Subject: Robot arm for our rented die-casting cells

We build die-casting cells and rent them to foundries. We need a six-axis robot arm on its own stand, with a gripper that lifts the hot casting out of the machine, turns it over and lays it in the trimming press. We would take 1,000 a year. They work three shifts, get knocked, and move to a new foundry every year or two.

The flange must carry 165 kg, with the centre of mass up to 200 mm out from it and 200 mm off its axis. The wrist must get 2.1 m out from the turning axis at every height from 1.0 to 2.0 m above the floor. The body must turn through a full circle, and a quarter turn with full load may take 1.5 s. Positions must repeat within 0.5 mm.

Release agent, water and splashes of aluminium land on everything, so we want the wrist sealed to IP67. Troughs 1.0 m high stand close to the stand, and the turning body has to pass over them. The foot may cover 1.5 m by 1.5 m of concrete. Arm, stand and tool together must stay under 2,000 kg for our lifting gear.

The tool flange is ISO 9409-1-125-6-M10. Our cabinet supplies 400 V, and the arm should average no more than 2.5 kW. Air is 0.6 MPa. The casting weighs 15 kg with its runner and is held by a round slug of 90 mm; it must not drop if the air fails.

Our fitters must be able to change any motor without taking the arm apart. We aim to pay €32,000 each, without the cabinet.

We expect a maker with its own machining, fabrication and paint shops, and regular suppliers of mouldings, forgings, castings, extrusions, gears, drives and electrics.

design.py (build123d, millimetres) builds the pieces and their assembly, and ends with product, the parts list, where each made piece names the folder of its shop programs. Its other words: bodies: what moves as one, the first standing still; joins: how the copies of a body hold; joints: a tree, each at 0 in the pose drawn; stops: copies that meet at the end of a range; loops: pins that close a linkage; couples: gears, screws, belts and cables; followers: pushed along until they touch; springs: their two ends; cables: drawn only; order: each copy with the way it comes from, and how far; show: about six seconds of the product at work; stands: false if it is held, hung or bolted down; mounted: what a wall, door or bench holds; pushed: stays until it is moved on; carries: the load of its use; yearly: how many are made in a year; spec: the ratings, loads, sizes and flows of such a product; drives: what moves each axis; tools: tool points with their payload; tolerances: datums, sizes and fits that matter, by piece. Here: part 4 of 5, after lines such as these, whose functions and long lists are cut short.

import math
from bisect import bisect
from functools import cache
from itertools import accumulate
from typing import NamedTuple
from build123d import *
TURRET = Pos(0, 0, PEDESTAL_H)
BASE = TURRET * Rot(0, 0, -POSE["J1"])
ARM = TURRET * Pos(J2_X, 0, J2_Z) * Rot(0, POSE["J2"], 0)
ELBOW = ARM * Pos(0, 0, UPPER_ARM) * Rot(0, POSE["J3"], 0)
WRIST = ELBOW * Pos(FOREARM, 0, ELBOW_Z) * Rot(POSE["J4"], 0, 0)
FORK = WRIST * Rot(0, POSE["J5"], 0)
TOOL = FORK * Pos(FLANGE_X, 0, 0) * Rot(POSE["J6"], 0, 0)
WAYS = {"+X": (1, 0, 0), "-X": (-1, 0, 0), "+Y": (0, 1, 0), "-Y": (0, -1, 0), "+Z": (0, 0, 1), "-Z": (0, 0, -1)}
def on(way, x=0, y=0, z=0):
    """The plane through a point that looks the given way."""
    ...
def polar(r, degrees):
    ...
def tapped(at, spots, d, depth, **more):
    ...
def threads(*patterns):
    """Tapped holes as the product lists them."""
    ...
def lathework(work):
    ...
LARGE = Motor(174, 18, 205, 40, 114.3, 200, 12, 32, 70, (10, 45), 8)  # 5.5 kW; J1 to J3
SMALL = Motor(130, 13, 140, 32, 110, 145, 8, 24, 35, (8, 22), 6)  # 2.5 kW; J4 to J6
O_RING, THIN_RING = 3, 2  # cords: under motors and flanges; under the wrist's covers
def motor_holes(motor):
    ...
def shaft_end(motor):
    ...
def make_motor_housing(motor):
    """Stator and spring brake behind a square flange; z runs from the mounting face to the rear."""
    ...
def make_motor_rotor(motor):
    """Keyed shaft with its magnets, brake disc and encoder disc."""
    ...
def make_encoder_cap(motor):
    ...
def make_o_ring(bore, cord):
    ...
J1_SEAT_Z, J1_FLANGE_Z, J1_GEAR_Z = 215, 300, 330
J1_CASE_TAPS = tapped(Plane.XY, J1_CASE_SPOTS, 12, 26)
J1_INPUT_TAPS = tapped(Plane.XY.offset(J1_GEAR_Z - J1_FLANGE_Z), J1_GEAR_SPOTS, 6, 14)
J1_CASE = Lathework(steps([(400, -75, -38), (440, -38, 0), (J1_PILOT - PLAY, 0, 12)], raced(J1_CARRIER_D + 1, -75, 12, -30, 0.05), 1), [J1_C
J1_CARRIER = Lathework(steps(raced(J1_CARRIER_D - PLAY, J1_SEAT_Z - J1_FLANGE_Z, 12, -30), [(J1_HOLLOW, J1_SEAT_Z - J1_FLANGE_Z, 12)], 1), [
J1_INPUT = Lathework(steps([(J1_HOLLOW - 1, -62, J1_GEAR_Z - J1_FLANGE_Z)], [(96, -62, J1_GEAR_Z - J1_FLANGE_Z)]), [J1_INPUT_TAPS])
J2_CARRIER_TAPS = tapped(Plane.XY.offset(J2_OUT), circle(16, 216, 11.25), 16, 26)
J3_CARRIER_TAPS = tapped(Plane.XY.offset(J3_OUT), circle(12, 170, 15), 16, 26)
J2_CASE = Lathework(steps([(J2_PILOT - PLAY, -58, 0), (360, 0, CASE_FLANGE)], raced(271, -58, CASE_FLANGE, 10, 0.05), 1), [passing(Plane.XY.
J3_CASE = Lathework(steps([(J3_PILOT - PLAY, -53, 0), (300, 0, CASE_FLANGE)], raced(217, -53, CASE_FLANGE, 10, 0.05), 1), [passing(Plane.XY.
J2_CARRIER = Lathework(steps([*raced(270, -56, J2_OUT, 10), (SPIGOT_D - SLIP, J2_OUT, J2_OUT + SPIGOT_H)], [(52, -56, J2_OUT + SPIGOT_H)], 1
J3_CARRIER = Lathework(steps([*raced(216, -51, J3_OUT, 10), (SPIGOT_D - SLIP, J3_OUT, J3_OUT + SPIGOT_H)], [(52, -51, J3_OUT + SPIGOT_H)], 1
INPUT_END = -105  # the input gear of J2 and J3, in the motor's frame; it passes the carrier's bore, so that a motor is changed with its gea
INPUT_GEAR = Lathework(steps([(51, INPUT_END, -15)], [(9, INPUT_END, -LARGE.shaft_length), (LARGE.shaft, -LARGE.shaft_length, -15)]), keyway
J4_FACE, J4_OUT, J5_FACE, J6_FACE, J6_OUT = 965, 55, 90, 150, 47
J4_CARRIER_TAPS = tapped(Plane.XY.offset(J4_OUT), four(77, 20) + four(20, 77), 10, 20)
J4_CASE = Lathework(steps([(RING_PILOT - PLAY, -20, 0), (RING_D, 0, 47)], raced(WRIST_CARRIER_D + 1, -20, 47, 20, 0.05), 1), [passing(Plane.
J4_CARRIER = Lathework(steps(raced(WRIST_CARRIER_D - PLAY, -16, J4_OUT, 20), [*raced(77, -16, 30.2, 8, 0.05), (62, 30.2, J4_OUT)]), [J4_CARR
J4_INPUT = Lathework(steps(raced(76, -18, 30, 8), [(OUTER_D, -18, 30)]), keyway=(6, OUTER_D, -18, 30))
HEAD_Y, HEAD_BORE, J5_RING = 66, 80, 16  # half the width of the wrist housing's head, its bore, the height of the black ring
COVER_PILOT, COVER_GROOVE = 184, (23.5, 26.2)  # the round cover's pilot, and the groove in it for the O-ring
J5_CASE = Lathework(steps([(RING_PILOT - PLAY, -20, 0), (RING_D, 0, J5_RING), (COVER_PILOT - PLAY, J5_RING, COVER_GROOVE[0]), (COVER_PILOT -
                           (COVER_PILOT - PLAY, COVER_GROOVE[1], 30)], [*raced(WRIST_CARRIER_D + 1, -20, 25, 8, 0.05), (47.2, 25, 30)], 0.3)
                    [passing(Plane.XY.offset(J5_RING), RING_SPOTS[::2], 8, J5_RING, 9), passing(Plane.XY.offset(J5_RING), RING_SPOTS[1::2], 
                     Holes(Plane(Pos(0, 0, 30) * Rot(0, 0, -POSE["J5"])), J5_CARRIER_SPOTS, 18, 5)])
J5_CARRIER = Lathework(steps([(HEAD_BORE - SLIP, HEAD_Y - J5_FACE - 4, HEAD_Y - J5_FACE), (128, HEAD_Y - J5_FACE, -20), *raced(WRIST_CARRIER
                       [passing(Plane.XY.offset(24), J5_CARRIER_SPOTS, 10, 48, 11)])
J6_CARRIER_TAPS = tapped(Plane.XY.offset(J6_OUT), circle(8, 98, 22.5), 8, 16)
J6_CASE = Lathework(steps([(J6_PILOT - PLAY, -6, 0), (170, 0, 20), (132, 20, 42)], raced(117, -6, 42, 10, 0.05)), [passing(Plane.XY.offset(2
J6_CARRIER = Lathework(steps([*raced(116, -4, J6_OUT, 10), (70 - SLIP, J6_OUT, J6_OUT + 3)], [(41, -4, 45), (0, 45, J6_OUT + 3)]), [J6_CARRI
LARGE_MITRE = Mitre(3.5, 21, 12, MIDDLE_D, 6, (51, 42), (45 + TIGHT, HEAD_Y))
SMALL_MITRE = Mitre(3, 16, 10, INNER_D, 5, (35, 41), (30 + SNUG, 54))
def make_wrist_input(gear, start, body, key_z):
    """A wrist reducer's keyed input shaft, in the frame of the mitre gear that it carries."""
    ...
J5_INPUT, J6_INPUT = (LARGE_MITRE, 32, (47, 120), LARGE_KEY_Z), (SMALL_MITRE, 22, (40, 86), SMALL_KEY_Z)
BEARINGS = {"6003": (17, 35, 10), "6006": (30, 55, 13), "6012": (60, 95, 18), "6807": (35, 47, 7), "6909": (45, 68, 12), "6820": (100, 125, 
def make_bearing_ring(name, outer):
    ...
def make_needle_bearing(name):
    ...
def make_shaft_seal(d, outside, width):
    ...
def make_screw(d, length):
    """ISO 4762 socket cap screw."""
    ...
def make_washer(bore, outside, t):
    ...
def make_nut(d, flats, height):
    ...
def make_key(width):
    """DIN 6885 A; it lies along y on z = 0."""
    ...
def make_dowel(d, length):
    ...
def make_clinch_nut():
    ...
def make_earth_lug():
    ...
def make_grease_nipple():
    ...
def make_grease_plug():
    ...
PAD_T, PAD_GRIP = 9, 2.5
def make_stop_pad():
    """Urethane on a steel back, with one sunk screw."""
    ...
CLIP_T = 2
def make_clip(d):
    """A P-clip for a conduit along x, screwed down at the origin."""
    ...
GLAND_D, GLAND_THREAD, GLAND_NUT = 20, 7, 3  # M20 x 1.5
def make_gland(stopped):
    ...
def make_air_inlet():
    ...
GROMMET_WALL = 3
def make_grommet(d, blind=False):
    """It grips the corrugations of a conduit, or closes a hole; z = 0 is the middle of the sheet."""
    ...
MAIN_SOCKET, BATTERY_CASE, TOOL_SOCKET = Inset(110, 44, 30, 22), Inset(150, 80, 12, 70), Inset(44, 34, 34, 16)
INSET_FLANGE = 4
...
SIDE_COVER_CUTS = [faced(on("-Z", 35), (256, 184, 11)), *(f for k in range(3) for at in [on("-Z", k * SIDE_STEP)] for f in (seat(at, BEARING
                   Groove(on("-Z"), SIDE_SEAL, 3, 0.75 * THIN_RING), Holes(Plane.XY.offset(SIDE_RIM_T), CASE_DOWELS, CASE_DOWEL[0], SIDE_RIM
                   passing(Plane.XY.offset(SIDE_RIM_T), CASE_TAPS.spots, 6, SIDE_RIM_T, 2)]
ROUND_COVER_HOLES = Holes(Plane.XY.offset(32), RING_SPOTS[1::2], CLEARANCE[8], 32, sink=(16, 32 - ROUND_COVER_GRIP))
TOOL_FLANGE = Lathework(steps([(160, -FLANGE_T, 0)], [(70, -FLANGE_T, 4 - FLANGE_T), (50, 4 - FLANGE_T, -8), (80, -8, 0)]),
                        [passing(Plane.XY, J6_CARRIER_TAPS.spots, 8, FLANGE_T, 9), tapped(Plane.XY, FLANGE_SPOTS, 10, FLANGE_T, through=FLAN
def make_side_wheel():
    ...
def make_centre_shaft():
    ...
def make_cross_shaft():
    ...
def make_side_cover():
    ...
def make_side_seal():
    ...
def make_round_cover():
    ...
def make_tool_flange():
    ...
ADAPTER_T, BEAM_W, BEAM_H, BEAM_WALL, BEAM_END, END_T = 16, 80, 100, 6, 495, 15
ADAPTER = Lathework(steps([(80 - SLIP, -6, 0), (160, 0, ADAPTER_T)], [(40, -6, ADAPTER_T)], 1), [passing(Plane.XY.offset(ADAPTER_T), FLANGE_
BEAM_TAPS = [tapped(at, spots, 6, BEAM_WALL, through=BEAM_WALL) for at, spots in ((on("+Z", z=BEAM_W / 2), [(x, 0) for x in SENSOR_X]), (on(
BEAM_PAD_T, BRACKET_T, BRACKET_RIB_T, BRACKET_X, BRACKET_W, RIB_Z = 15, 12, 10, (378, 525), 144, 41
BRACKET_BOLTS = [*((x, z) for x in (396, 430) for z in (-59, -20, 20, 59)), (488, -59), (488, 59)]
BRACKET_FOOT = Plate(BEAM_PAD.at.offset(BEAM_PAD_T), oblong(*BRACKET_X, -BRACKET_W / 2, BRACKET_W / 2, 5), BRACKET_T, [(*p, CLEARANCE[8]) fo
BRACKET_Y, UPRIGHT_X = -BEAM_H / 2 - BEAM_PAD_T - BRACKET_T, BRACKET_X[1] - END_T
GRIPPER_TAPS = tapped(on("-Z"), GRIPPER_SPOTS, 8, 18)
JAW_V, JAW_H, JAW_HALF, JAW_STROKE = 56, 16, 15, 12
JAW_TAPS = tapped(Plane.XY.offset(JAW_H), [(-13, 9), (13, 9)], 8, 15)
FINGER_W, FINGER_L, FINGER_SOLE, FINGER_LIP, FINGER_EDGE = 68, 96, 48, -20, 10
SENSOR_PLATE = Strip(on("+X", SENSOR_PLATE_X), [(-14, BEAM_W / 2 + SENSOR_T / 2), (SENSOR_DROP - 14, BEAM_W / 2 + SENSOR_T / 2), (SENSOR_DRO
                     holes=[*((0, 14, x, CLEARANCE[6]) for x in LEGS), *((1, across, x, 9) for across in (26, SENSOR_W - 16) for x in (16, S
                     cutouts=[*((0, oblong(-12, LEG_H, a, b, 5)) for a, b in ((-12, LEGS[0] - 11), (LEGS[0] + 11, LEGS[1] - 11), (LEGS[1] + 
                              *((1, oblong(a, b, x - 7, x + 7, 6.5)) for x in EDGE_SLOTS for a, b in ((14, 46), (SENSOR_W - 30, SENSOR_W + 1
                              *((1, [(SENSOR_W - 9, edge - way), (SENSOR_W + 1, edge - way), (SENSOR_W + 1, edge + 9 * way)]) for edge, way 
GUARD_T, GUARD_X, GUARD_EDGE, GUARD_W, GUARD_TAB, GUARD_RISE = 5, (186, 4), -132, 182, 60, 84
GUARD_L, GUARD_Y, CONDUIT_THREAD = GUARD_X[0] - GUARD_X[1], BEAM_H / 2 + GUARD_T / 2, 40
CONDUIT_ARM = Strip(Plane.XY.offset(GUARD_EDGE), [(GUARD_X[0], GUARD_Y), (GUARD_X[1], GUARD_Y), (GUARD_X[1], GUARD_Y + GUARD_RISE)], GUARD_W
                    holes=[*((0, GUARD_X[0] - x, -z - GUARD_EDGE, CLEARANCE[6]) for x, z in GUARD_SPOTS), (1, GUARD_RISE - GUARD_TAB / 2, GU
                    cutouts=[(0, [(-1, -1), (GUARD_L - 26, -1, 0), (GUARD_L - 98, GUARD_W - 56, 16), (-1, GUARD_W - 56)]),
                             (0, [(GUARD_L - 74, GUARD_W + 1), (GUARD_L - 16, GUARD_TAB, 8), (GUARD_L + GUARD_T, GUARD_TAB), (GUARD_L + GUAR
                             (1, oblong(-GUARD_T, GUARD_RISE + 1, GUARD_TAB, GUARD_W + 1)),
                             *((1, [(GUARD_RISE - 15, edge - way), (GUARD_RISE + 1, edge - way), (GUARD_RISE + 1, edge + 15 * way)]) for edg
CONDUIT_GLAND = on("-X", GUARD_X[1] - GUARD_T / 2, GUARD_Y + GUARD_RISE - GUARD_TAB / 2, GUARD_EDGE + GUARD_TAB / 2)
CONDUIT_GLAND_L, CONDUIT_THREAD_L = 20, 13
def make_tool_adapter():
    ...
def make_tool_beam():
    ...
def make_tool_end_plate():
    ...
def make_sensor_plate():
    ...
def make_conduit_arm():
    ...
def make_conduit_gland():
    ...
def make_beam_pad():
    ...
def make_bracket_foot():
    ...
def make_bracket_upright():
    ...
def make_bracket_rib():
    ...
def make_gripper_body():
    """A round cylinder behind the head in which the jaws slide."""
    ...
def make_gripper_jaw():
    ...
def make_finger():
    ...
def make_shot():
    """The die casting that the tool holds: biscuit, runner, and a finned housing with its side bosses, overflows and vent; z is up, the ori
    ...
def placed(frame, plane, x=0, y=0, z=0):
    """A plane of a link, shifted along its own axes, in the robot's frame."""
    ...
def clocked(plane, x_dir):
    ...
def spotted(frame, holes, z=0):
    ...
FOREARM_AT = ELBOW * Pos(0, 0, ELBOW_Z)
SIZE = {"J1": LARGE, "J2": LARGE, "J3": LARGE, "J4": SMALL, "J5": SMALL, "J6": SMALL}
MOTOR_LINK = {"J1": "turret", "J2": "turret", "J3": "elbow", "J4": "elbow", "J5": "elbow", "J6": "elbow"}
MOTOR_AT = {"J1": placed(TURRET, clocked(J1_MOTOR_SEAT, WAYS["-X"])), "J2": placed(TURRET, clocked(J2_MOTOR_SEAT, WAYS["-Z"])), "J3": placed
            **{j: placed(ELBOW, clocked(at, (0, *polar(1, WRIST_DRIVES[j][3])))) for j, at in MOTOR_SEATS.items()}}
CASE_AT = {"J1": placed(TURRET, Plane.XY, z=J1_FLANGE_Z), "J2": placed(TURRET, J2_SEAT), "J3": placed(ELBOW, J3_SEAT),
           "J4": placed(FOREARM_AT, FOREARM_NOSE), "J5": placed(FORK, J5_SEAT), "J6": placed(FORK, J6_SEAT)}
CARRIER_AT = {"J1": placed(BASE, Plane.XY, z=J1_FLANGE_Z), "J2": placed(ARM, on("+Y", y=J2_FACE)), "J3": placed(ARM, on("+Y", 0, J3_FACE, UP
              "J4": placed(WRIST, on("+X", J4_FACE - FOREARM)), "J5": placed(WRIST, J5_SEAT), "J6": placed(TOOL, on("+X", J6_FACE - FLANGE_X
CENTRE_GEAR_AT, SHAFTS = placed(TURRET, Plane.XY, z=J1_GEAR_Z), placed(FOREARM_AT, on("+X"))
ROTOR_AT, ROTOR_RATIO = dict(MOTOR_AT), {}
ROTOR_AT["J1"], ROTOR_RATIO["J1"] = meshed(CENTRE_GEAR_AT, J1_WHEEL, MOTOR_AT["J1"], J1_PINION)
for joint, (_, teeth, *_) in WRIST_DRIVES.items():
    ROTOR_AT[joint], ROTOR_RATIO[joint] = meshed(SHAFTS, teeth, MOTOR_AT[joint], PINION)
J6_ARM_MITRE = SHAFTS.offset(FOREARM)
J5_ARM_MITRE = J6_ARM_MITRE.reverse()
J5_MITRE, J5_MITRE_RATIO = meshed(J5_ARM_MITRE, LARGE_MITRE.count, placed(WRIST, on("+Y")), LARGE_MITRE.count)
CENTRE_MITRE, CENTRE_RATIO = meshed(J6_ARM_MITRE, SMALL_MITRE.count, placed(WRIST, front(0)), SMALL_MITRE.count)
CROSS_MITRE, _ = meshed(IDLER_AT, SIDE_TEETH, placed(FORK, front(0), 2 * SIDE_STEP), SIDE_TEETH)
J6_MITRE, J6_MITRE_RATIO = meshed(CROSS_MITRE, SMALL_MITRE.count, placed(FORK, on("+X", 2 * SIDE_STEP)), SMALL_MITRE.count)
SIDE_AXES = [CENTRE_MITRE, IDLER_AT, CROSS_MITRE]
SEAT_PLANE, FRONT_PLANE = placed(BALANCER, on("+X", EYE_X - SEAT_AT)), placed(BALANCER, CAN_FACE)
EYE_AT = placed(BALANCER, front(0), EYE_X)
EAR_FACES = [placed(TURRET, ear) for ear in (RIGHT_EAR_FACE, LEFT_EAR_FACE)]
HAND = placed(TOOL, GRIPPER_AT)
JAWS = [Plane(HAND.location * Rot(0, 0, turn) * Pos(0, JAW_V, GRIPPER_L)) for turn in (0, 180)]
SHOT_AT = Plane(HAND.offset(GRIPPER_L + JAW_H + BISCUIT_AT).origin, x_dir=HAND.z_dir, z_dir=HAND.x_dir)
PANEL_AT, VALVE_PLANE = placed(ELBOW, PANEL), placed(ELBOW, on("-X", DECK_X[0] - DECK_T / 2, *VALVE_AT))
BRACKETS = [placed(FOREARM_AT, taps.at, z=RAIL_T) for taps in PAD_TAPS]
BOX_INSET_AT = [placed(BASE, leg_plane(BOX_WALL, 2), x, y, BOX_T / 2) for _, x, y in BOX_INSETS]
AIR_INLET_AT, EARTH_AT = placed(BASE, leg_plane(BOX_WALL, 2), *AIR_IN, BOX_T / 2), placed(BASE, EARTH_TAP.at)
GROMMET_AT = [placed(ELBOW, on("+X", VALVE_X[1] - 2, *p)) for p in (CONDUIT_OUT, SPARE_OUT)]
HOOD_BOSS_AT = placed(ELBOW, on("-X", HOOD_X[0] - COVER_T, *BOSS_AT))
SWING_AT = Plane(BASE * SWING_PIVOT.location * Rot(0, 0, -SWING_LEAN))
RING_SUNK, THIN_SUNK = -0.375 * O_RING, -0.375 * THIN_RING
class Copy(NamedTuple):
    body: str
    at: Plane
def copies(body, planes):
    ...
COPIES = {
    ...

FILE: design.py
    "Harness clip": [Copy("turret", placed(TURRET, clocked(HARNESS_TAP.at, (*polar(1, 56), 0)))),
                     *copies("upper arm", [placed(ARM, clocked(placed(Location(), HATCH_TAPS.at, *p).reverse(), WAYS["+Z"])) for p in HATCH_CLIPS]),
                     *copies("elbow", [Plane(ELBOW * taps.at.location * Rot(0, 0, turn)) for taps, turn in zip(ELBOW_CLIP_TAPS, (0, 35))])],
    "Conduit bracket": copies("elbow", BRACKETS),
    "Thick clip": copies("elbow", [placed(at.location, Plane.XY, 0, BRACKET_CLIP_Y, DOG_T) for at in BRACKETS]),
    "Bracket rib": copies("tool", [placed(TOOL, Plane.XY, UPRIGHT_X, BRACKET_Y, side * RIB_Z) for side in (1, -1)]),
    "Thin clip": copies("elbow", [placed(FOREARM_AT, RAIL.at, x, RAIL_CLIP_Y, RAIL_T) for x in RAIL_CLIPS]),
    "Gripper jaw": [Copy("left jaw", JAWS[0]), Copy("right jaw", JAWS[1])],
    "Finger": [Copy(body, placed(at.location, on("+X", z=JAW_H))) for body, at in zip(("left jaw", "right jaw"), JAWS)],
}
for name, motor in (("Large", LARGE), ("Small", SMALL)):
    joints = [j for j in SIZE if SIZE[j] is motor]
    COPIES[name + " motor stator"] = COPIES[name + " encoder cap"] = [Copy(MOTOR_LINK[j], MOTOR_AT[j]) for j in joints]
    COPIES[name + " motor rotor"] = [Copy(j + " rotor", ROTOR_AT[j]) for j in joints]
    COPIES[name + " O-ring"] = [Copy(MOTOR_LINK[j], MOTOR_AT[j].offset(RING_SUNK)) for j in joints]

GREASED = [("turret", TURRET, J1_GREASE), ("turret", TURRET, J2_GREASE), ("elbow", ELBOW, J3_GREASE), ("elbow", ELBOW, ELBOW_GREASE), ("elbow", FOREARM_AT, J4_GREASE)]
WRIST_GREASED = [("wrist", WRIST, WRIST_INLET), ("fork", FORK, WRIST_OUTLET)]
for k, name in enumerate(("Grease nipple", "Grease plug")):
    COPIES[name] = [Copy(body, spotted(frame, port, -port.sink[1])[0]) for body, frame, port in [*((body, frame, ports[k]) for body, frame, ports in GREASED), WRIST_GREASED[k]]]

# ball bearings: where each stands, the body of its inner ring and that of its outer ring
MITRE_SEAT = SMALL_MITRE.collar[1]
BALL_BEARINGS = {
    "6820": [(placed(TURRET, Plane.XY, z=J1_BEARING_Z), "J1 input", "turret"), (placed(WRIST, HEAD_BOTTOM, z=3), "wrist", "fork")],
    "6003": [(SHAFTS.offset(INNER_X), "inner shaft", "elbow")],
    "6807": [(SHAFTS.offset(OUTER_X), "middle shaft", "outer shaft")],
    "6012": [(SHAFTS.offset(FOREARM_X - 6), "outer shaft", "elbow")],
    "6909": [(J5_ARM_MITRE.offset(LARGE_MITRE.collar[1] + z), "J5 mitre", "wrist") for z in (0, BEARINGS["6909"][2])],
    "6006": [(J6_ARM_MITRE.offset(MITRE_SEAT), "J6 mitre", "wrist"), (CENTRE_MITRE.offset(MITRE_SEAT), "centre shaft", "wrist"), (CROSS_MITRE.offset(MITRE_SEAT), "cross shaft", "fork")],
    "3005": [(at.offset(-CASE_Y), copy.body, "fork") for at, copy in zip(SIDE_AXES, COPIES["Side wheel"])],
}
for size, rows in BALL_BEARINGS.items():
    COPIES[f"Bearing {size} inner ring"] = [Copy(inner, at) for at, inner, _ in rows]
    COPIES[f"Bearing {size} outer ring"] = [Copy(outer, at) for at, _, outer in rows]


def heads(body, frame, holes):
    """Screws in the holes that they pass through."""
    return copies(body, spotted(frame.location if isinstance(frame, Plane) else frame, holes, -holes.sink[1]))


def over(body, frame, taps, grip):
    """Screws over their threads."""
    return copies(body, spotted(frame.location if isinstance(frame, Plane) else frame, taps, grip))


def on_each(name, spots, grip):
    return [Copy(body, placed(at.location, Plane.XY, *spot, grip)) for body, at in COPIES[name] for spot in spots]


def end_screws(joints, z):
    return [Copy(j + " rotor", ROTOR_AT[j].offset(z).reverse()) for j in joints]


# ISO 4762, class 12.9: thread, length, copies. All, and the rod in its eye, go in with thread locker, which also seals the threads in grease rooms
SCREWS = {
    "Base screw": (20, 65, on_each("Base washer", [(0, 0)], 3)),
    "Box screw": (8, 16, over("floor", BASE, POST_TAPS, BOX_T)),
    "Pipe screw": (6, 16, over("floor", BASE, PIPE_TAPS, 8)),
    "Earth screw": (6, 10, over("floor", BASE, EARTH_TAP, 1)),
    "Socket screw": (5, 10, on_each("Main socket", MAIN_SOCKET.spots(), INSET_FLANGE) + [Copy("floor", placed(BOX_INSET_AT[2].location, Plane.XY, *p, INSET_FLANGE)) for p in BATTERY_CASE.spots()]
                     + on_each("Tool socket", TOOL_SOCKET.spots(), INSET_FLANGE)),
    "J1 carrier screw": (16, 100, heads("floor", CARRIER_AT["J1"], J1_CARRIER.features[0])),
    "J1 case screw": (12, 80, heads("turret", TURRET, TURRET_BOLTS)),
    "Centre gear screw": (6, 25, heads("J1 input", CENTRE_GEAR_AT, CENTRE_GEAR.features[0])),
    "Large motor screw": (12, 35, on_each("Large motor stator", motor_holes(LARGE), LARGE.flange)),

    "Small motor screw": (8, 25, on_each("Small motor stator", motor_holes(SMALL), SMALL.flange)),
    "J1 pinion screw": (8, 20, end_screws(["J1"], J1_PINION_END - 3)),
    "Input gear screw": (8, 50, end_screws(["J2", "J3"], INPUT_END)),
    "Wrist pinion screw": (6, 20, end_screws(WRIST_DRIVES, -SMALL.shaft_length - 3.5)),
    "J2 case screw": (12, 45, heads("turret", CASE_AT["J2"], J2_CASE.features[0])),
    "J2 carrier screw": (16, 60, over("upper arm", CARRIER_AT["J2"], J2_CARRIER_TAPS, J2_WEB)),
    "J3 case screw": (12, 50, heads("elbow", CASE_AT["J3"], J3_CASE.features[0])),
    "J3 carrier screw": (16, 55, over("upper arm", CARRIER_AT["J3"], J3_CARRIER_TAPS, J3_WEB)),
    "Pad screw": (6, 12, on_each("Stop pad", [(0, 0)], PAD_GRIP)),
    "Dog screw": (8, 16, over("turret", TURRET, DOG_TAPS, DOG_T)),
    "Block screw": (12, 55, heads("turret", placed(TURRET, BLOCK_AT), BLOCK_CUTS[1])),
    "Striker screw": (12, 40, over("turret", TURRET, STRIKER_TAPS, STRIKER_FOOT)),
    "Cover screw": (6, 12, on_each("Cover foot", [(FOOT_HOLE, 0)], FOOT_T)[:4] + over("elbow", ELBOW, HOOD_TAPS, COVER_T)),
    "Boss screw": (6, 16, [Copy("elbow", HOOD_BOSS_AT.offset(BOSS_L + DECK_T))]),
    "Valve box screw": (6, 10, on_each("Cover foot", [(FOOT_HOLE, 0)], FOOT_T)[4:]),
    "Hatch screw": (6, 16, over("upper arm", ARM, HATCH_TAPS, ARM_HATCH.t)),
    "Pin screw": (8, 16, [c for ear in EAR_FACES for c in heads("turret", ear, TRUNNION_PIN.features[0])] + heads("upper arm", placed(ARM, LUG_FACE), CRANK_PIN.features[0])),
    "Front plate screw": (16, 40, heads("balancer", FRONT_PLANE, FRONT_PLATE_CUTS[-1])),
    "Lid screw": (6, 12, over("balancer", BALANCER, LID_TAPS, CAN_LID.t)),
    "Forearm screw": (12, 40, over("elbow", ELBOW, tapped(FOREARM_SEAT, FOREARM_SPOTS, 12, 0), FOREARM_FLANGE)),
    "Keeper screw": (6, 16, over("elbow", FOREARM_AT, KEEPER_TAPS, END_WASHERS[SMALL].t)),
    "Panel screw": (6, 12, over("elbow", ELBOW, PANEL_TAPS, BOX_T)),
    "Deck screw": (8, 16, over("elbow", ELBOW, DECK_TAPS, DECK_T)),
    "Valve screw": (6, 25, [Copy("elbow", placed(VALVE_PLANE.location, Plane.XY, 0, y, 19)) for y in (-18, 18)]),
    "Rail screw": (8, 25, [c for taps in PAD_TAPS for c in over("elbow", FOREARM_AT, taps, RAIL_T + DOG_T)]),
    "Clip screw": (6, 8, [c for clip in ("Thick clip", "Thin clip", "Harness clip") for c in on_each(clip, [(0, 0)], CLIP_T)]),
    "J4 case screw": (8, 55, heads("elbow", CASE_AT["J4"], J4_CASE.features[0])),
    "J4 carrier screw": (10, 35, over("wrist", CARRIER_AT["J4"], J4_CARRIER_TAPS, WRIST_GRIP)),
    "Nose screw": (6, 12, heads("wrist", placed(WRIST, NOSE), NOSE_CAP_CUTS[1])),
    "Hub screw": (6, 20, heads("wrist", placed(WRIST, HEAD_BOTTOM), SUPPORT_HUB.features[0])),
    "J5 carrier screw": (10, 55, heads("wrist", CARRIER_AT["J5"], J5_CARRIER.features[0])),
    "J5 case screw": (8, 20, heads("fork", CASE_AT["J5"], J5_CASE.features[0])),
    "Round cover screw": (8, 35, heads("fork", CASE_AT["J5"].offset(J5_RING), ROUND_COVER_HOLES)),
    "Side cover screw": (6, 20, heads("fork", placed(FORK, CASE_FACE), SIDE_COVER_CUTS[-1])),
    "J6 case screw": (10, 35, heads("fork", CASE_AT["J6"], J6_CASE.features[0])),
    "Flange screw": (8, 20, heads("tool", placed(TOOL, on("+X")), TOOL_FLANGE.features[0])),
    "Adapter screw": (10, 30, heads("tool", placed(TOOL, on("+X")), ADAPTER.features[0])),
    "Sensor plate screw": (6, 10, over("tool", TOOL, BEAM_TAPS[0], SENSOR_PLATE.t)),
    "Conduit arm screw": (6, 12, over("tool", TOOL, BEAM_TAPS[1], CONDUIT_ARM.t)),
    "Bracket screw": (8, 25, copies("tool", [placed(TOOL, BRACKET_FOOT.at, *p, BRACKET_T) for p in BRACKET_BOLTS])),
    "Gripper screw": (8, 30, over("tool", HAND, GRIPPER_TAPS, END_T)),
    "Finger screw": (8, 60, on_each("Gripper jaw", JAW_TAPS.spots, JAW_H + FINGER_SOLE)),
}
COPIES |= {name: rows for name, (_, _, rows) in SCREWS.items()}


def each(name):
    return [copy.at.location for copy in COPIES[name]]


@cache
def screw(name):
    return make_screw(*SCREWS[name][:2])


if __name__ == "__main__":
    make = cache(lambda maker, *sizes: maker(*sizes))
    assembly = Compound(children=[
        BASE * make_foot_plate(),  # Foot plate-1
        *[at * make(make_column_half) for at in each("Column half")],  # Column half
        *[at * make(make_gusset) for at in each("Gusset")],  # Gusset
        BASE * make_top_plate(),  # Top plate-1
        *[at * make(make_anchor) for at in each("Anchor")],  # Anchor
        *[at * make(make_base_shim) for at in each("Base shim")],  # Base shim
        BASE * make_base(),  # Base-1
        *[at * make(make_washer, 21, 37, 3) for at in each("Base washer")],  # Base washer
        SWING_AT.location * make_j1_swing_stop(),  # J1 swing stop-1
        BASE * SWING_BORE.at.offset(-SWING_BORE.depth).location * make_swing_stop_pin(),  # Swing stop pin-1
        BASE * Pos(0, 0, J1_SEAT_Z) * make_cable_pipe(),  # Cable pipe-1
        BASE * Pos(0, 0, J1_SEAT_Z + RING_SUNK) * make_o_ring(PIPE_D, O_RING),  # Pipe O-ring-1
        EARTH_AT.location * make_earth_lug(),  # Earth lug-1
        AIR_INLET_AT.location * make_air_inlet(),  # Air inlet-1
        *[at * make(make_clinch_nut) for at in each("Clinch nut")],  # Clinch nut
        BASE * make_connector_box_wall(),  # Connector box wall-1
        BASE * make_connector_box_lid(),  # Connector box lid-1
        BASE * make_connector_box_floor(),  # Connector box floor-1
        *[at * make(make_inset, MAIN_SOCKET) for at in each("Main socket")],  # Main socket
        BOX_INSET_AT[2].location * make_inset(BATTERY_CASE),  # Battery case-1

        CASE_AT["J1"].location * lathework(J1_CASE),  # J1 reducer case-1
        CARRIER_AT["J1"].location * lathework(J1_CARRIER),  # J1 reducer carrier-1
        CASE_AT["J1"].location * lathework(J1_INPUT),  # J1 reducer input-1
        CENTRE_GEAR_AT.location * make_centre_gear(),  # Centre gear-1
        ROTOR_AT["J1"].location * make_j1_pinion(),  # J1 pinion-1
        TURRET * make_turret(),  # Turret-1
        TURRET * Pos(0, 0, SEAL_Z) * make_shaft_seal(PIPE_D, 100, 10),  # Pipe seal-1
        TURRET * make_j1_dog(),  # J1 dog-1
        TURRET * BLOCK_AT.location * make_j1_stop_block(),  # J1 stop block-1
        TURRET * STRIKER_AT.location * Rot(0, -90, 0) * make_j1_striker(),  # J1 striker-1
        TURRET * make_j1_cover_wall(),  # J1 cover wall-1
        TURRET * make_j1_cover_wing(),  # J1 cover wing-1
        TURRET * make_j1_cover_lid(),  # J1 cover lid-1
        TURRET * make_j2_cover_wall(),  # J2 cover wall-1
        TURRET * make_j2_cover_lid(),  # J2 cover lid-1
        *[at * make(make_cover_foot) for at in each("Cover foot")],  # Cover foot
        *[at * make(make_stop_pad) for at in each("Stop pad")],  # Stop pad

        *[at * make(make_motor_housing, LARGE) for at in each("Large motor stator")],  # Large motor stator
        *[at * make(make_motor_rotor, LARGE) for at in each("Large motor rotor")],  # Large motor rotor
        *[at * make(make_encoder_cap, LARGE) for at in each("Large encoder cap")],  # Large encoder cap
        *[at * make(make_o_ring, LARGE.pilot, O_RING) for at in each("Large O-ring")],  # Large O-ring
        *[at * make(make_large_end_washer) for at in each("Large end washer")],  # Large end washer
        *[at * make(make_motor_housing, SMALL) for at in each("Small motor stator")],  # Small motor stator
        *[at * make(make_motor_rotor, SMALL) for at in each("Small motor rotor")],  # Small motor rotor
        *[at * make(make_encoder_cap, SMALL) for at in each("Small encoder cap")],  # Small encoder cap
        *[at * make(make_o_ring, SMALL.pilot, O_RING) for at in each("Small O-ring")],  # Small O-ring
        *[at * make(make_small_end_washer) for at in each("Small end washer")],  # Small end washer

        CASE_AT["J2"].location * lathework(J2_CASE),  # J2 reducer case-1
        CARRIER_AT["J2"].location * lathework(J2_CARRIER),  # J2 reducer carrier-1
        ROTOR_AT["J2"].location * lathework(INPUT_GEAR),  # J2 reducer input-1
        ARM * make_upper_arm(),  # Upper arm-1
        ARM * make_arm_hatch(),  # Arm hatch-1

        BALANCER * make_balancer_can(),  # Balancer can-1
        BALANCER * CAN_BACK.location * make_can_lid(),  # Can lid-1
        FRONT_PLANE.location * make_front_plate(),  # Front plate-1
        FRONT_PLANE.offset(PLATE_T).location * make_rod_guide(),  # Rod guide-1
        SEAT_PLANE.offset(SEAT_DISH).location * make_rod(),  # Rod-1
        SEAT_PLANE.location * make_spring_seat(),  # Spring seat-1
        SEAT_PLANE.offset(SEAT_DISH - SEAT_T).reverse().location * make_nut(ROD_THREAD, 36, 21.5),  # Rod nut-1
        SEAT_PLANE.location * make_outer_spring(),  # Outer spring-1
        SEAT_PLANE.offset(SPRING_STEP).location * make_middle_spring(),  # Middle spring-1
        SEAT_PLANE.offset(2 * SPRING_STEP).location * make_inner_spring(),  # Inner spring-1
        EYE_AT.location * make_rod_eye(),  # Rod eye-1
        *[at * make(make_needle_bearing, "HK4020") for at in each("Pivot bearing")],  # Pivot bearing
        *[at * make(make_trunnion_pin) for at in each("Trunnion pin")],  # Trunnion pin
        ARM * LUG_FACE.location * make_crank_pin(),  # Crank pin-1

        CASE_AT["J3"].location * lathework(J3_CASE),  # J3 reducer case-1
        CARRIER_AT["J3"].location * lathework(J3_CARRIER),  # J3 reducer carrier-1
        ROTOR_AT["J3"].location * lathework(INPUT_GEAR),  # J3 reducer input-1
        ELBOW * make_elbow_housing(),  # Elbow housing-1
        ROTOR_AT["J4"].location * make_j4_pinion(),  # J4 pinion-1
        ROTOR_AT["J5"].location * make_j5_pinion(),  # J5 pinion-1
        ROTOR_AT["J6"].location * make_j6_pinion(),  # J6 pinion-1
        SHAFTS.offset(WRIST_DRIVES["J4"][2]).location * make_j4_wheel(),  # J4 wheel-1
        SHAFTS.offset(WRIST_DRIVES["J5"][2]).location * make_j5_wheel(),  # J5 wheel-1
        SHAFTS.offset(WRIST_DRIVES["J6"][2]).location * make_j6_wheel(),  # J6 wheel-1
        SHAFTS.location * make_outer_shaft(),  # Outer shaft-1
        SHAFTS.location * make_middle_shaft(),  # Middle shaft-1
        SHAFTS.location * make_inner_shaft(),  # Inner shaft-1
        SHAFTS.offset(STEADY_X).location * make_steady_bush(),  # Steady bush-1
        *[at * make(make_needle_bearing, "HK1812") for at in each("Shaft bearing")],  # Shaft bearing
        *[at * make(make_shaft_seal, *CORE_SEAL) for at in each("Inner shaft seal")],  # Inner shaft seal
        SHAFTS.offset(SHAFT_SEAL_X).location * make_shaft_seal(*SHAFT_SEAL),  # Middle shaft seal-1
        SHAFTS.offset(NOSE_SEAL_X).location * make_shaft_seal(*NOSE_SEAL),  # Outer shaft seal-1
        *[at * make(make_key, 6) for at in each("Large key")],  # Large key
        *[at * make(make_key, 5) for at in each("Small key")],  # Small key
        PANEL_AT.location * make_socket_panel(),  # Socket panel-1
        *[at * make(make_inset, TOOL_SOCKET) for at in each("Tool socket")],  # Tool socket
        ELBOW * make_hood_wall(),  # Hood wall-1
        ELBOW * make_hood_rear(),  # Hood rear-1
        ELBOW * make_hood_front(),  # Hood front-1
        HOOD_BOSS_AT.location * make_hood_boss(),  # Hood boss-1
        ELBOW * make_deck_plate(),  # Deck plate-1
        ELBOW * make_valve_box_wall(),  # Valve box wall-1
        ELBOW * make_gland_plate(),  # Gland plate-1
        ELBOW * make_valve_box_end(),  # Valve box end-1
        VALVE_PLANE.location * make_solenoid_valve(),  # Solenoid valve-1
        *[at * make(make_gland, False) for at in each("Gland")],  # Gland
        *[at * make(make_gland, True) for at in each("Stopped gland")],  # Stopped gland
        GROMMET_AT[0].location * make_grommet(THICK_CONDUIT),  # Thick grommet-1
        GROMMET_AT[1].location * make_grommet(THIN_CONDUIT),  # Thin grommet-1
        *[at * make(make_grommet, ACCESS_D - 2 * GROMMET_WALL, True) for at in each("Blind grommet")],  # Blind grommet
        *[at * make(make_nut, GLAND_D, 24, GLAND_NUT) for at in each("Gland nut")],  # Gland nut
        FOREARM_AT * make_forearm(),  # Forearm-1
        ELBOW * FOREARM_SEAT.offset(RING_SUNK).location * make_o_ring(FOREARM_PILOT, O_RING),  # Forearm O-ring-1
        FOREARM_AT * make_conduit_rail(),  # Conduit rail-1
        *[at * make(make_conduit_bracket) for at in each("Conduit bracket")],  # Conduit bracket
        *[at * make(make_clip, THICK_CONDUIT) for at in each("Thick clip")],  # Thick clip
        *[at * make(make_clip, THIN_CONDUIT) for at in each("Thin clip")],  # Thin clip
        *[at * make(make_clip, HARNESS_D) for at in each("Harness clip")],  # Harness clip

        CASE_AT["J4"].location * lathework(J4_CASE),  # J4 reducer case-1
        CARRIER_AT["J4"].location * lathework(J4_CARRIER),  # J4 reducer carrier-1
        SHAFTS.offset(J4_FACE).location * lathework(J4_INPUT),  # J4 reducer input-1
        WRIST * make_wrist_housing(),  # Wrist housing-1
        WRIST * on("+X", WRIST_X).location * make_bearing_sleeve(),  # Bearing sleeve-1
        WRIST * NOSE.location * make_nose_cap(),  # Nose cap-1
        WRIST * NOSE.offset(THIN_SUNK).location * make_o_ring(BEARINGS["6006"][1], THIN_RING),  # Nose O-ring-1
        WRIST * HEAD_BOTTOM.location * make_support_hub(),  # Support hub-1
        *[at * make(make_large_mitre_gear) for at in each("Large mitre gear")],  # Large mitre gear
        *[at * make(make_small_mitre_gear) for at in each("Small mitre gear")],  # Small mitre gear
        CASE_AT["J5"].location * lathework(J5_CASE),  # J5 reducer case-1
        CARRIER_AT["J5"].location * lathework(J5_CARRIER),  # J5 reducer carrier-1
        J5_MITRE.location * make_wrist_input(*J5_INPUT),  # J5 reducer input-1
        FORK * make_wrist_fork(),  # Wrist fork-1
        CASE_AT["J5"].offset(J5_RING).location * make_round_cover(),  # Round cover-1
        CASE_AT["J5"].offset(sum(COVER_GROOVE) / 2).location * make_o_ring(COVER_PILOT - 1.75 * THIN_RING, THIN_RING),  # Round cover O-ring-1
        CENTRE_MITRE.location * make_centre_shaft(),  # Centre shaft-1
        CROSS_MITRE.location * make_cross_shaft(),  # Cross shaft-1
        *[at * make(make_side_wheel) for at in each("Side wheel")],  # Side wheel
        FORK * CASE_FACE.location * make_side_cover(),  # Side cover-1
        FORK * CASE_FACE.offset(-THIN_SUNK).location * make_side_seal(),  # Side cover O-ring-1
        *[at * make(make_dowel, *CASE_DOWEL) for at in each("Cover dowel")],  # Cover dowel
        CASE_AT["J6"].location * lathework(J6_CASE),  # J6 reducer case-1
        CARRIER_AT["J6"].location * lathework(J6_CARRIER),  # J6 reducer carrier-1
        J6_MITRE.location * make_wrist_input(*J6_INPUT),  # J6 reducer input-1
        TOOL * on("+X").location * make_tool_flange(),  # Tool flange-1

        TOOL * on("+X", -9, 0, 62.5).location * make_dowel(10, 24),  # Dowel-1
        TOOL * on("+X").location * make_tool_adapter(),  # Tool adapter-1
        TOOL * make_tool_beam(),  # Tool beam-1
        TOOL * make_tool_end_plate(),  # Tool end plate-1
        TOOL * make_sensor_plate(),  # Sensor plate-1
        TOOL * make_conduit_arm(),  # Conduit arm-1
        TOOL * CONDUIT_GLAND.location * make_conduit_gland(),  # Conduit gland-1

        TOOL * CONDUIT_GLAND.offset(-GUARD_T - 6).location * make_nut(CONDUIT_THREAD, 46, 6),  # Conduit gland nut-1
        TOOL * make_beam_pad(),  # Beam pad-1
        TOOL * make_bracket_foot(),  # Bracket foot-1
        TOOL * make_bracket_upright(),  # Bracket upright-1
        *[at * make(make_bracket_rib) for at in each("Bracket rib")],  # Bracket rib
        HAND.location * make_gripper_body(),  # Gripper body-1
        *[at * make(make_gripper_jaw) for at in each("Gripper jaw")],  # Gripper jaw
        *[at * make(make_finger) for at in each("Finger")],  # Finger
        SHOT_AT.location * make_shot(),  # Shot-1

        *[at * make(make_grease_nipple) for at in each("Grease nipple")],  # Grease nipple
        *[at * make(make_grease_plug) for at in each("Grease plug")],  # Grease plug
        *[at * make(make_bearing_ring, "6820", False) for at in each("Bearing 6820 inner ring")],  # Bearing 6820 inner ring
        *[at * make(make_bearing_ring, "6820", True) for at in each("Bearing 6820 outer ring")],  # Bearing 6820 outer ring
        *[at * make(make_bearing_ring, "6003", False) for at in each("Bearing 6003 inner ring")],  # Bearing 6003 inner ring
        *[at * make(make_bearing_ring, "6003", True) for at in each("Bearing 6003 outer ring")],  # Bearing 6003 outer ring
        *[at * make(make_bearing_ring, "6807", False) for at in each("Bearing 6807 inner ring")],  # Bearing 6807 inner ring
        *[at * make(make_bearing_ring, "6807", True) for at in each("Bearing 6807 outer ring")],  # Bearing 6807 outer ring
        *[at * make(make_bearing_ring, "6012", False) for at in each("Bearing 6012 inner ring")],  # Bearing 6012 inner ring
        *[at * make(make_bearing_ring, "6012", True) for at in each("Bearing 6012 outer ring")],  # Bearing 6012 outer ring
        *[at * make(make_bearing_ring, "6909", False) for at in each("Bearing 6909 inner ring")],  # Bearing 6909 inner ring
        *[at * make(make_bearing_ring, "6909", True) for at in each("Bearing 6909 outer ring")],  # Bearing 6909 outer ring
        *[at * make(make_bearing_ring, "6006", False) for at in each("Bearing 6006 inner ring")],  # Bearing 6006 inner ring
        *[at * make(make_bearing_ring, "6006", True) for at in each("Bearing 6006 outer ring")],  # Bearing 6006 outer ring
        *[at * make(make_bearing_ring, "3005", False) for at in each("Bearing 3005 inner ring")],  # Bearing 3005 inner ring
        *[at * make(make_bearing_ring, "3005", True) for at in each("Bearing 3005 outer ring")],  # Bearing 3005 outer ring
        *[at * screw("Base screw") for at in each("Base screw")],  # Base screw
        *[at * screw("Box screw") for at in each("Box screw")],  # Box screw
        *[at * screw("Pipe screw") for at in each("Pipe screw")],  # Pipe screw
        *[at * screw("Earth screw") for at in each("Earth screw")],  # Earth screw
        *[at * screw("Socket screw") for at in each("Socket screw")],  # Socket screw
        *[at * screw("J1 carrier screw") for at in each("J1 carrier screw")],  # J1 carrier screw
        *[at * screw("J1 case screw") for at in each("J1 case screw")],  # J1 case screw
        *[at * screw("Centre gear screw") for at in each("Centre gear screw")],  # Centre gear screw
        *[at * screw("Large motor screw") for at in each("Large motor screw")],  # Large motor screw
        *[at * screw("Small motor screw") for at in each("Small motor screw")],  # Small motor screw
        *[at * screw("J1 pinion screw") for at in each("J1 pinion screw")],  # J1 pinion screw
        *[at * screw("Input gear screw") for at in each("Input gear screw")],  # Input gear screw
        *[at * screw("Wrist pinion screw") for at in each("Wrist pinion screw")],  # Wrist pinion screw
        *[at * screw("J2 case screw") for at in each("J2 case screw")],  # J2 case screw
        *[at * screw("J2 carrier screw") for at in each("J2 carrier screw")],  # J2 carrier screw
        *[at * screw("J3 case screw") for at in each("J3 case screw")],  # J3 case screw
        *[at * screw("J3 carrier screw") for at in each("J3 carrier screw")],  # J3 carrier screw
        *[at * screw("Pad screw") for at in each("Pad screw")],  # Pad screw
        *[at * screw("Dog screw") for at in each("Dog screw")],  # Dog screw
        *[at * screw("Block screw") for at in each("Block screw")],  # Block screw
        *[at * screw("Striker screw") for at in each("Striker screw")],  # Striker screw
        *[at * screw("Cover screw") for at in each("Cover screw")],  # Cover screw
        *[at * screw("Boss screw") for at in each("Boss screw")],  # Boss screw
        *[at * screw("Valve box screw") for at in each("Valve box screw")],  # Valve box screw
        *[at * screw("Hatch screw") for at in each("Hatch screw")],  # Hatch screw
        *[at * screw("Pin screw") for at in each("Pin screw")],  # Pin screw
        *[at * screw("Front plate screw") for at in each("Front plate screw")],  # Front plate screw
        *[at * screw("Lid screw") for at in each("Lid screw")],  # Lid screw
        *[at * screw("Forearm screw") for at in each("Forearm screw")],  # Forearm screw
        *[at * screw("Keeper screw") for at in each("Keeper screw")],  # Keeper screw
        *[at * screw("Panel screw") for at in each("Panel screw")],  # Panel screw
        *[at * screw("Deck screw") for at in each("Deck screw")],  # Deck screw
        *[at * screw("Valve screw") for at in each("Valve screw")],  # Valve screw
        *[at * screw("Rail screw") for at in each("Rail screw")],  # Rail screw
        *[at * screw("Clip screw") for at in each("Clip screw")],  # Clip screw
        *[at * screw("J4 case screw") for at in each("J4 case screw")],  # J4 case screw
        *[at * screw("J4 carrier screw") for at in each("J4 carrier screw")],  # J4 carrier screw
        *[at * screw("Nose screw") for at in each("Nose screw")],  # Nose screw
        *[at * screw("Hub screw") for at in each("Hub screw")],  # Hub screw
        *[at * screw("J5 carrier screw") for at in each("J5 carrier screw")],  # J5 carrier screw
        *[at * screw("J5 case screw") for at in each("J5 case screw")],  # J5 case screw
        *[at * screw("Round cover screw") for at in each("Round cover screw")],  # Round cover screw
        *[at * screw("Side cover screw") for at in each("Side cover screw")],  # Side cover screw
        *[at * screw("J6 case screw") for at in each("J6 case screw")],  # J6 case screw
        *[at * screw("Flange screw") for at in each("Flange screw")],  # Flange screw
        *[at * screw("Adapter screw") for at in each("Adapter screw")],  # Adapter screw
        *[at * screw("Sensor plate screw") for at in each("Sensor plate screw")],  # Sensor plate screw
        *[at * screw("Conduit arm screw") for at in each("Conduit arm screw")],  # Conduit arm screw
        *[at * screw("Bracket screw") for at in each("Bracket screw")],  # Bracket screw
        *[at * screw("Gripper screw") for at in each("Gripper screw")],  # Gripper screw
        *[at * screw("Finger screw") for at in each("Finger screw")],  # Finger screw
    ])


# ================================================================ the product
YELLOW, BLACK, GREY, STEEL = "#e8d51c paint", "#1c1c1e paint", "#9a9da2 paint", "steel"
IRON, GEAR_STEEL, SHEET, PLATE, SHAFT_STEEL = "ductile iron", "case-hardening steel 16MnCr5", "steel DC01", "mild steel S235", "hardened shaft steel"
MADE = {
    (PLATE, GREY): ["Foot plate", "Column half", "Gusset", "Top plate", "Bracket foot", "Bracket upright", "Bracket rib"],
    (IRON, BLACK): ["Base", "J1 stop block", "J1 striker"],
    (IRON, YELLOW): ["Turret", "Upper arm", "Balancer can", "Wrist housing", "Wrist fork"],
    ("aluminium A356", YELLOW): ["Elbow housing", "Forearm", "Round cover", "Side cover"],
    (SHEET, YELLOW): ["Connector box wall", "Connector box lid", "Connector box floor", "J1 cover wall", "J1 cover wing", "J1 cover lid", "J2 cover wall", "J2 cover lid",
                      "Socket panel", "Hood wall", "Hood rear", "Hood front", "Valve box wall", "Gland plate", "Valve box end"],
    (PLATE, YELLOW): ["J1 dog", "Cover foot", "Arm hatch", "Hood boss", "Can lid", "Front plate", "Deck plate", "Conduit rail", "Conduit bracket", "Nose cap"],
    (GEAR_STEEL, STEEL): ["Centre gear", "J1 pinion", "J4 pinion", "J5 pinion", "J6 pinion", "J4 wheel", "J5 wheel", "J6 wheel", "Large mitre gear", "Small mitre gear", "Side wheel"],
    (GEAR_STEEL, "blackened steel"): ["Trunnion pin", "Crank pin"],
    ("steel C45", STEEL): ["Cable pipe", "Spring seat", "Outer shaft", "Middle shaft", "Centre shaft", "Cross shaft", "Bearing sleeve", "Support hub"],
    ("steel C45", YELLOW): ["Rod eye"],
    ("steel C45", "nickel"): ["Tool flange"],
    ("steel C45", "blackened steel"): ["Finger", "J1 swing stop"],
    (SHAFT_STEEL, STEEL): ["Rod", "Inner shaft"],
    ("phosphor bronze", "bronze"): ["Rod guide", "Steady bush"],
    ("spring steel", "blackened steel"): list(SPRINGS),
    (PLATE, BLACK): ["Tool adapter", "Tool beam", "Tool end plate", "Beam pad"],
    (PLATE, "zinc steel"): ["Base shim", "Large end washer", "Small end washer", "Sensor plate", "Conduit arm"],
}
PIECES = {name: {"folder": name.lower().replace(" ", "_"), "material": material, "finish": finish} for (material, finish), names in MADE.items() for name in names}


def thread(male, d, pitch, start, end):
    return {"male": male, "d": d, "pitch": pitch, "from": start, "to": end}


PIECES["Rod"]["threads"] = [thread(True, ROD_THREAD, 2, (0, 0, -SEAT_T - 24), (0, 0, -SEAT_T + 6)), thread(True, ROD_THREAD, 2, (0, 0, ROD_L + 32), (0, 0, ROD_L + 4))]
PIECES["Rod eye"]["threads"] = threads(EYE_CUTS[1])


def bought(name, what, grams, finish=STEEL, material="steel", **more):
    PIECES[name] = {"bought": what, "grams": grams, "finish": finish, "material": material, **more}


REDUCER = {"J1": 41, "J2": 210, "J3": 201, "J4": 57, "J5": 57, "J6": 51}
# rated torque in N m; the kilograms of case, carrier and input; their threads
for joint, rating, kg, taps in (("J1", 4900, (36, 44, 5), ([J1_CASE_TAPS], [], [J1_INPUT_TAPS])), ("J2", 5000, (24, 33, 1), ([], [J2_CARRIER_TAPS], [])),
                                ("J3", 4800, (17, 23, 1), ([], [J3_CARRIER_TAPS], [])), ("J4", 1000, (5.5, 8.5, 0.6), ([], [J4_CARRIER_TAPS], [])),
                                ("J5", 1000, (2.6, 8.4, 0.8), ([], [], [])), ("J6", 620, (2.5, 3.8, 0.4), ([], [J6_CARRIER_TAPS], []))):
    for part, mass, holes in zip(("case", "carrier", "input"), kg, taps):
        bought(f"{joint} reducer {part}", f"cycloidal reducer with main bearings, lip seal and face O-rings, {REDUCER[joint]}:1, {rating} N m, for {joint}", 1000 * mass, BLACK if part == "case" else STEEL, threads=threads(*holes))
for name, motor, what, kg in (("Large", LARGE, "AC servo motor 5.5 kW, 30 N m, 400 V", (16.5, 6, 0.6)), ("Small", SMALL, "AC servo motor 2.5 kW, 9 N m, 400 V", (7, 2.3, 0.4))):
    what += ", with spring brake and absolute encoder"
    bought(name + " motor stator", what, 1000 * kg[0], BLACK)
    bought(name + " motor rotor", what, 1000 * kg[1], threads=threads(shaft_end(motor)))
    bought(name + " encoder cap", what, 1000 * kg[2], "#c0281e plastic", "PA6-GF30")
    bought(name + " O-ring", f"O-ring {motor.pilot:g} x {O_RING}, NBR", 3, "black rubber", "rubber NBR")
for name, size in (("Pipe", "80 x 3, NBR"), ("Forearm", "200 x 3, NBR"), ("Nose", "55 x 2, FKM"), ("Round cover", "180 x 2, FKM"), ("Side cover", "171 x 2, FKM")):
    bought(name + " O-ring", "O-ring " + size, 3, "black rubber", "rubber " + size[-3:])
# the sealed 6820 closes the wrist's grease room at the fork; the support hub under it is set in flange sealant, which is not drawn
for size, what, grams in (("6820", "thin section bearing 100 x 125 x 13, radial, 18.3 kN, sealed on both sides", 310), ("6807", "ball bearing 6807-2RS, 35 x 47 x 7", 28), ("6012", "ball bearing 6012-2RS, 60 x 95 x 18", 420),
                          ("6909", "ball bearing 6909-2RS, 45 x 68 x 12", 130), ("6006", "ball bearing 6006, 30 x 55 x 13", 115), ("3005", "double-row angular ball bearing 3005, 25 x 47 x 16", 110),
                          ("6003", "ball bearing 6003, 17 x 35 x 10", 39)):
    what += ", C4" if size == "6807" else ", C3"
    bought(f"Bearing {size} inner ring", what, round(0.35 * grams))
    bought(f"Bearing {size} outer ring", what, round(0.65 * grams))
bought("Pivot bearing", "drawn cup needle bearing HK4020-2RS, 40 x 47 x 20, sealed and greased for life", 51)
bought("Shaft bearing", "drawn cup needle bearing HK1812, 18 x 24 x 12", 13)
bought("Pipe seal", "rotary shaft seal 80 x 100 x 10, type A, nbr", 40, "black rubber", "rubber NBR")
for name, (d, outside, width), grams in (("Outer", NOSE_SEAL, 24), ("Middle", SHAFT_SEAL, 9), ("Inner", CORE_SEAL, 2)):
    bought(name + " shaft seal", f"rotary shaft seal {d} x {outside} x {width}, type A, nbr", grams, "black rubber", "rubber NBR")
bought("Large key", "round-ended parallel key 6 x 6 x 16", 4)
bought("Small key", "round-ended parallel key 5 x 5 x 16", 3)
bought("Grease nipple", "straight grease nipple M6", 3, "zinc steel", threads=[thread(True, 6, 1, (0, 0, 0), (0, 0, -5.5))])
bought("Grease plug", "screw plug DIN908 M10x1, steel, hexagon socket 5", 7, "zinc steel", threads=[thread(True, 10, 1, (0, 0, 0), (0, 0, -8))])
bought("Anchor", "chemical anchor bolt M20 with washer and nut", 230, "zinc steel")
bought("Rod nut", "all-metal lock nut M24 x 2, class 10", 110, "blackened steel", threads=[thread(False, ROD_THREAD, 2, (0, 0, 0), (0, 0, 21.5))])
bought("Stop pad", "urethane buffer 40 x 40 x 9 on a steel back", 45, "#1c1c1e plastic")
bought("Swing stop pin", "slotted spring pin, heavy duty, ISO 8752, 20 x 100", 155, "blackened steel")
bought("Main socket", "rectangular connector, keyed, 500 V 40 A, IP67", 320, "#55585c paint", "aluminium A380")
bought("Tool socket", "rectangular connector, keyed, 24 V, IP67", 110, "#55585c paint", "aluminium A380")
bought("Battery case", "battery case with four alkaline D cells, 6 V, a 1 A fuse and a lid of its own", 900, "black plastic", "ABS")
bought("Solenoid valve", "5/2 solenoid valve 24 V 1.5 W, G1/8", 280, "aluminium", "aluminium 6061-T6")
GLAND_THREADS = [thread(True, GLAND_D, 1.5, (0, 0, 0), (0, 0, -GLAND_THREAD))]
bought("Gland", "cable gland M20 x 1.5 for 7 to 14 mm, IP68", 14, "black plastic", "PA6", threads=GLAND_THREADS)
bought("Stopped gland", "cable gland M20 x 1.5 with a sealing pin, IP68", 16, "black plastic", "PA6", threads=GLAND_THREADS)
bought("Air inlet", "push-in bulkhead union M20 x 1.5, 8 mm tube, 10 bar", 60, "nickel", "brass", threads=GLAND_THREADS)
bought("Earth lug", "crimp ring terminal M6, 6 mm2", 3, "nickel", "copper")
bought("Thick grommet", "rubber grommet for 32 mm conduit", 8, "black rubber", "rubber NBR")
bought("Thin grommet", "rubber grommet for 22 mm conduit", 6, "black rubber", "rubber NBR")
bought("Blind grommet", "blind rubber grommet for a 12 mm hole", 1, "black rubber", "rubber NBR")
bought("Harness clip", "P-clip 36 mm, steel with rubber liner", 38, "black rubber")
bought("Gland nut", "gland lock nut M20 x 1.5", 4, "nickel", "brass", threads=[thread(False, GLAND_D, 1.5, (0, 0, 0), (0, 0, GLAND_NUT))])
bought("Conduit gland", "conduit fitting M40 x 1.5 for 32 mm conduit, IP67", 120, "nickel", "brass", threads=[thread(True, CONDUIT_THREAD, 1.5, (0, 0, 0), (0, 0, -CONDUIT_THREAD_L))])
bought("Conduit gland nut", "gland lock nut M40 x 1.5", 28, "nickel", "brass", threads=[thread(False, CONDUIT_THREAD, 1.5, (0, 0, 0), (0, 0, 6))])
bought("Thick clip", "P-clip 32 mm, steel with rubber liner", 35, "black rubber")
bought("Thin clip", "P-clip 22 mm, steel with rubber liner", 25, "black rubber")
GRIPPER = "pneumatic two-jaw parallel gripper with its cylinder, 4000 N at 6 bar, 12 mm a jaw, with a spring that keeps it shut and 24 V sensors"
bought("Gripper body", GRIPPER, 3400, "#4a4d52 paint", "aluminium 7075-T6", threads=threads(GRIPPER_TAPS))
bought("Gripper jaw", GRIPPER, 400, "blackened steel", threads=threads(JAW_TAPS))
bought("Shot", "die casting with its runner and biscuit", 15000, "aluminium", "aluminium A380", prop=True)
PIECES |= {"Base washer": {"bought": "ISO7089 M20"}, "Dowel": {"bought": "ISO2338 10x24"}, "Cover dowel": {"bought": "ISO2338 8x16"}, "Clinch nut": {"bought": "CLINCH M5"}}
PIECES |= {name: {"bought": f"ISO4762 M{d}x{length}", "finish": "blackened steel"} for name, (d, length, _) in SCREWS.items()}


def named(*names):
    """The copies of pieces; a name with its number stands for that copy alone."""
    return [copy for name in names for copy in ([name] if name[-1].isdigit() and "-" in name[-3:] else [f"{name}-{k + 1}" for k in range(len(COPIES.get(name, [0])))])]


def some(name, first, last):
    return [f"{name}-{k}" for k in range(first, last + 1)]


def reducer(joint):
    return [f"{joint} reducer {part}-1" for part in ("case", "carrier", "input")]


def rings(size, k=1):
    return [f"Bearing {size} {ring} ring-{k}" for ring in ("inner", "outer")]


BODIES = {body: named(*names) for body, names in {
    "floor": ["Foot plate", "Top plate", "Base", "Swing stop pin", "Cable pipe", "Pipe O-ring", "Earth lug", "Air inlet", "Connector box wall", "Connector box lid", "Connector box floor", "Battery case", "J1 reducer carrier"],
    "swing stop": ["J1 swing stop"],
    "turret": ["Turret", "J1 reducer case", "Pipe seal", "J1 dog", "J1 stop block", "J1 striker", "J1 cover wall", "J1 cover wing", "J1 cover lid", "J2 cover wall", "J2 cover lid", "J2 reducer case"],
    "upper arm": ["Upper arm", "Arm hatch", "Crank pin", "J2 reducer carrier", "J3 reducer carrier"],
    "balancer": ["Balancer can", "Can lid", "Front plate", "Rod guide", *SPRINGS],
    "rod": ["Rod", "Spring seat", "Rod nut", "Rod eye"],
    "elbow": ["Elbow housing", "J3 reducer case", "Socket panel", "Hood wall", "Hood rear", "Hood front", "Deck plate", "Valve box wall", "Gland plate", "Valve box end", "Solenoid valve",
              "Hood boss", "Thick grommet", "Thin grommet", "Forearm", "Forearm O-ring", "Outer shaft seal", "Conduit rail", "J4 reducer case"],
    "wrist": ["Wrist housing", "J4 reducer carrier", "Bearing sleeve", "Nose cap", "Nose O-ring", "Support hub", "J5 reducer carrier"],
    "fork": ["Wrist fork", "J5 reducer case", "Round cover", "Round cover O-ring", "Side cover", "Side cover O-ring", "J6 reducer case"],
    "tool": ["Tool flange", "J6 reducer carrier", "Dowel", "Tool adapter", "Tool beam", "Tool end plate", "Beam pad", "Bracket foot", "Bracket upright", "Sensor plate", "Conduit arm",
             "Conduit gland", "Conduit gland nut", "Gripper body", "Shot"],
    "J1 input": ["J1 reducer input", "Centre gear"], "J1 rotor": ["J1 pinion"], "J2 rotor": ["J2 reducer input"], "J3 rotor": ["J3 reducer input"],
    "J4 rotor": ["J4 pinion"], "J5 rotor": ["J5 pinion"], "J6 rotor": ["J6 pinion"],
    "outer shaft": ["Outer shaft", "J4 wheel", "J4 reducer input", "Middle shaft seal"], "middle shaft": ["Middle shaft", "J5 wheel", "Steady bush"], "inner shaft": ["Inner shaft", "J6 wheel"],
    "J5 input": ["J5 reducer input"], "J6 input": ["J6 reducer input"], "centre shaft": ["Centre shaft"], "cross shaft": ["Cross shaft"]}.items()}
for name, rows in COPIES.items():
    for copy, row in zip(named(name), rows):
        BODIES.setdefault(row.body, []).append(copy)


def joined(how, *pairs):
    return [[a, b, how] for first, second in pairs for a in named(first) for b in named(second)]
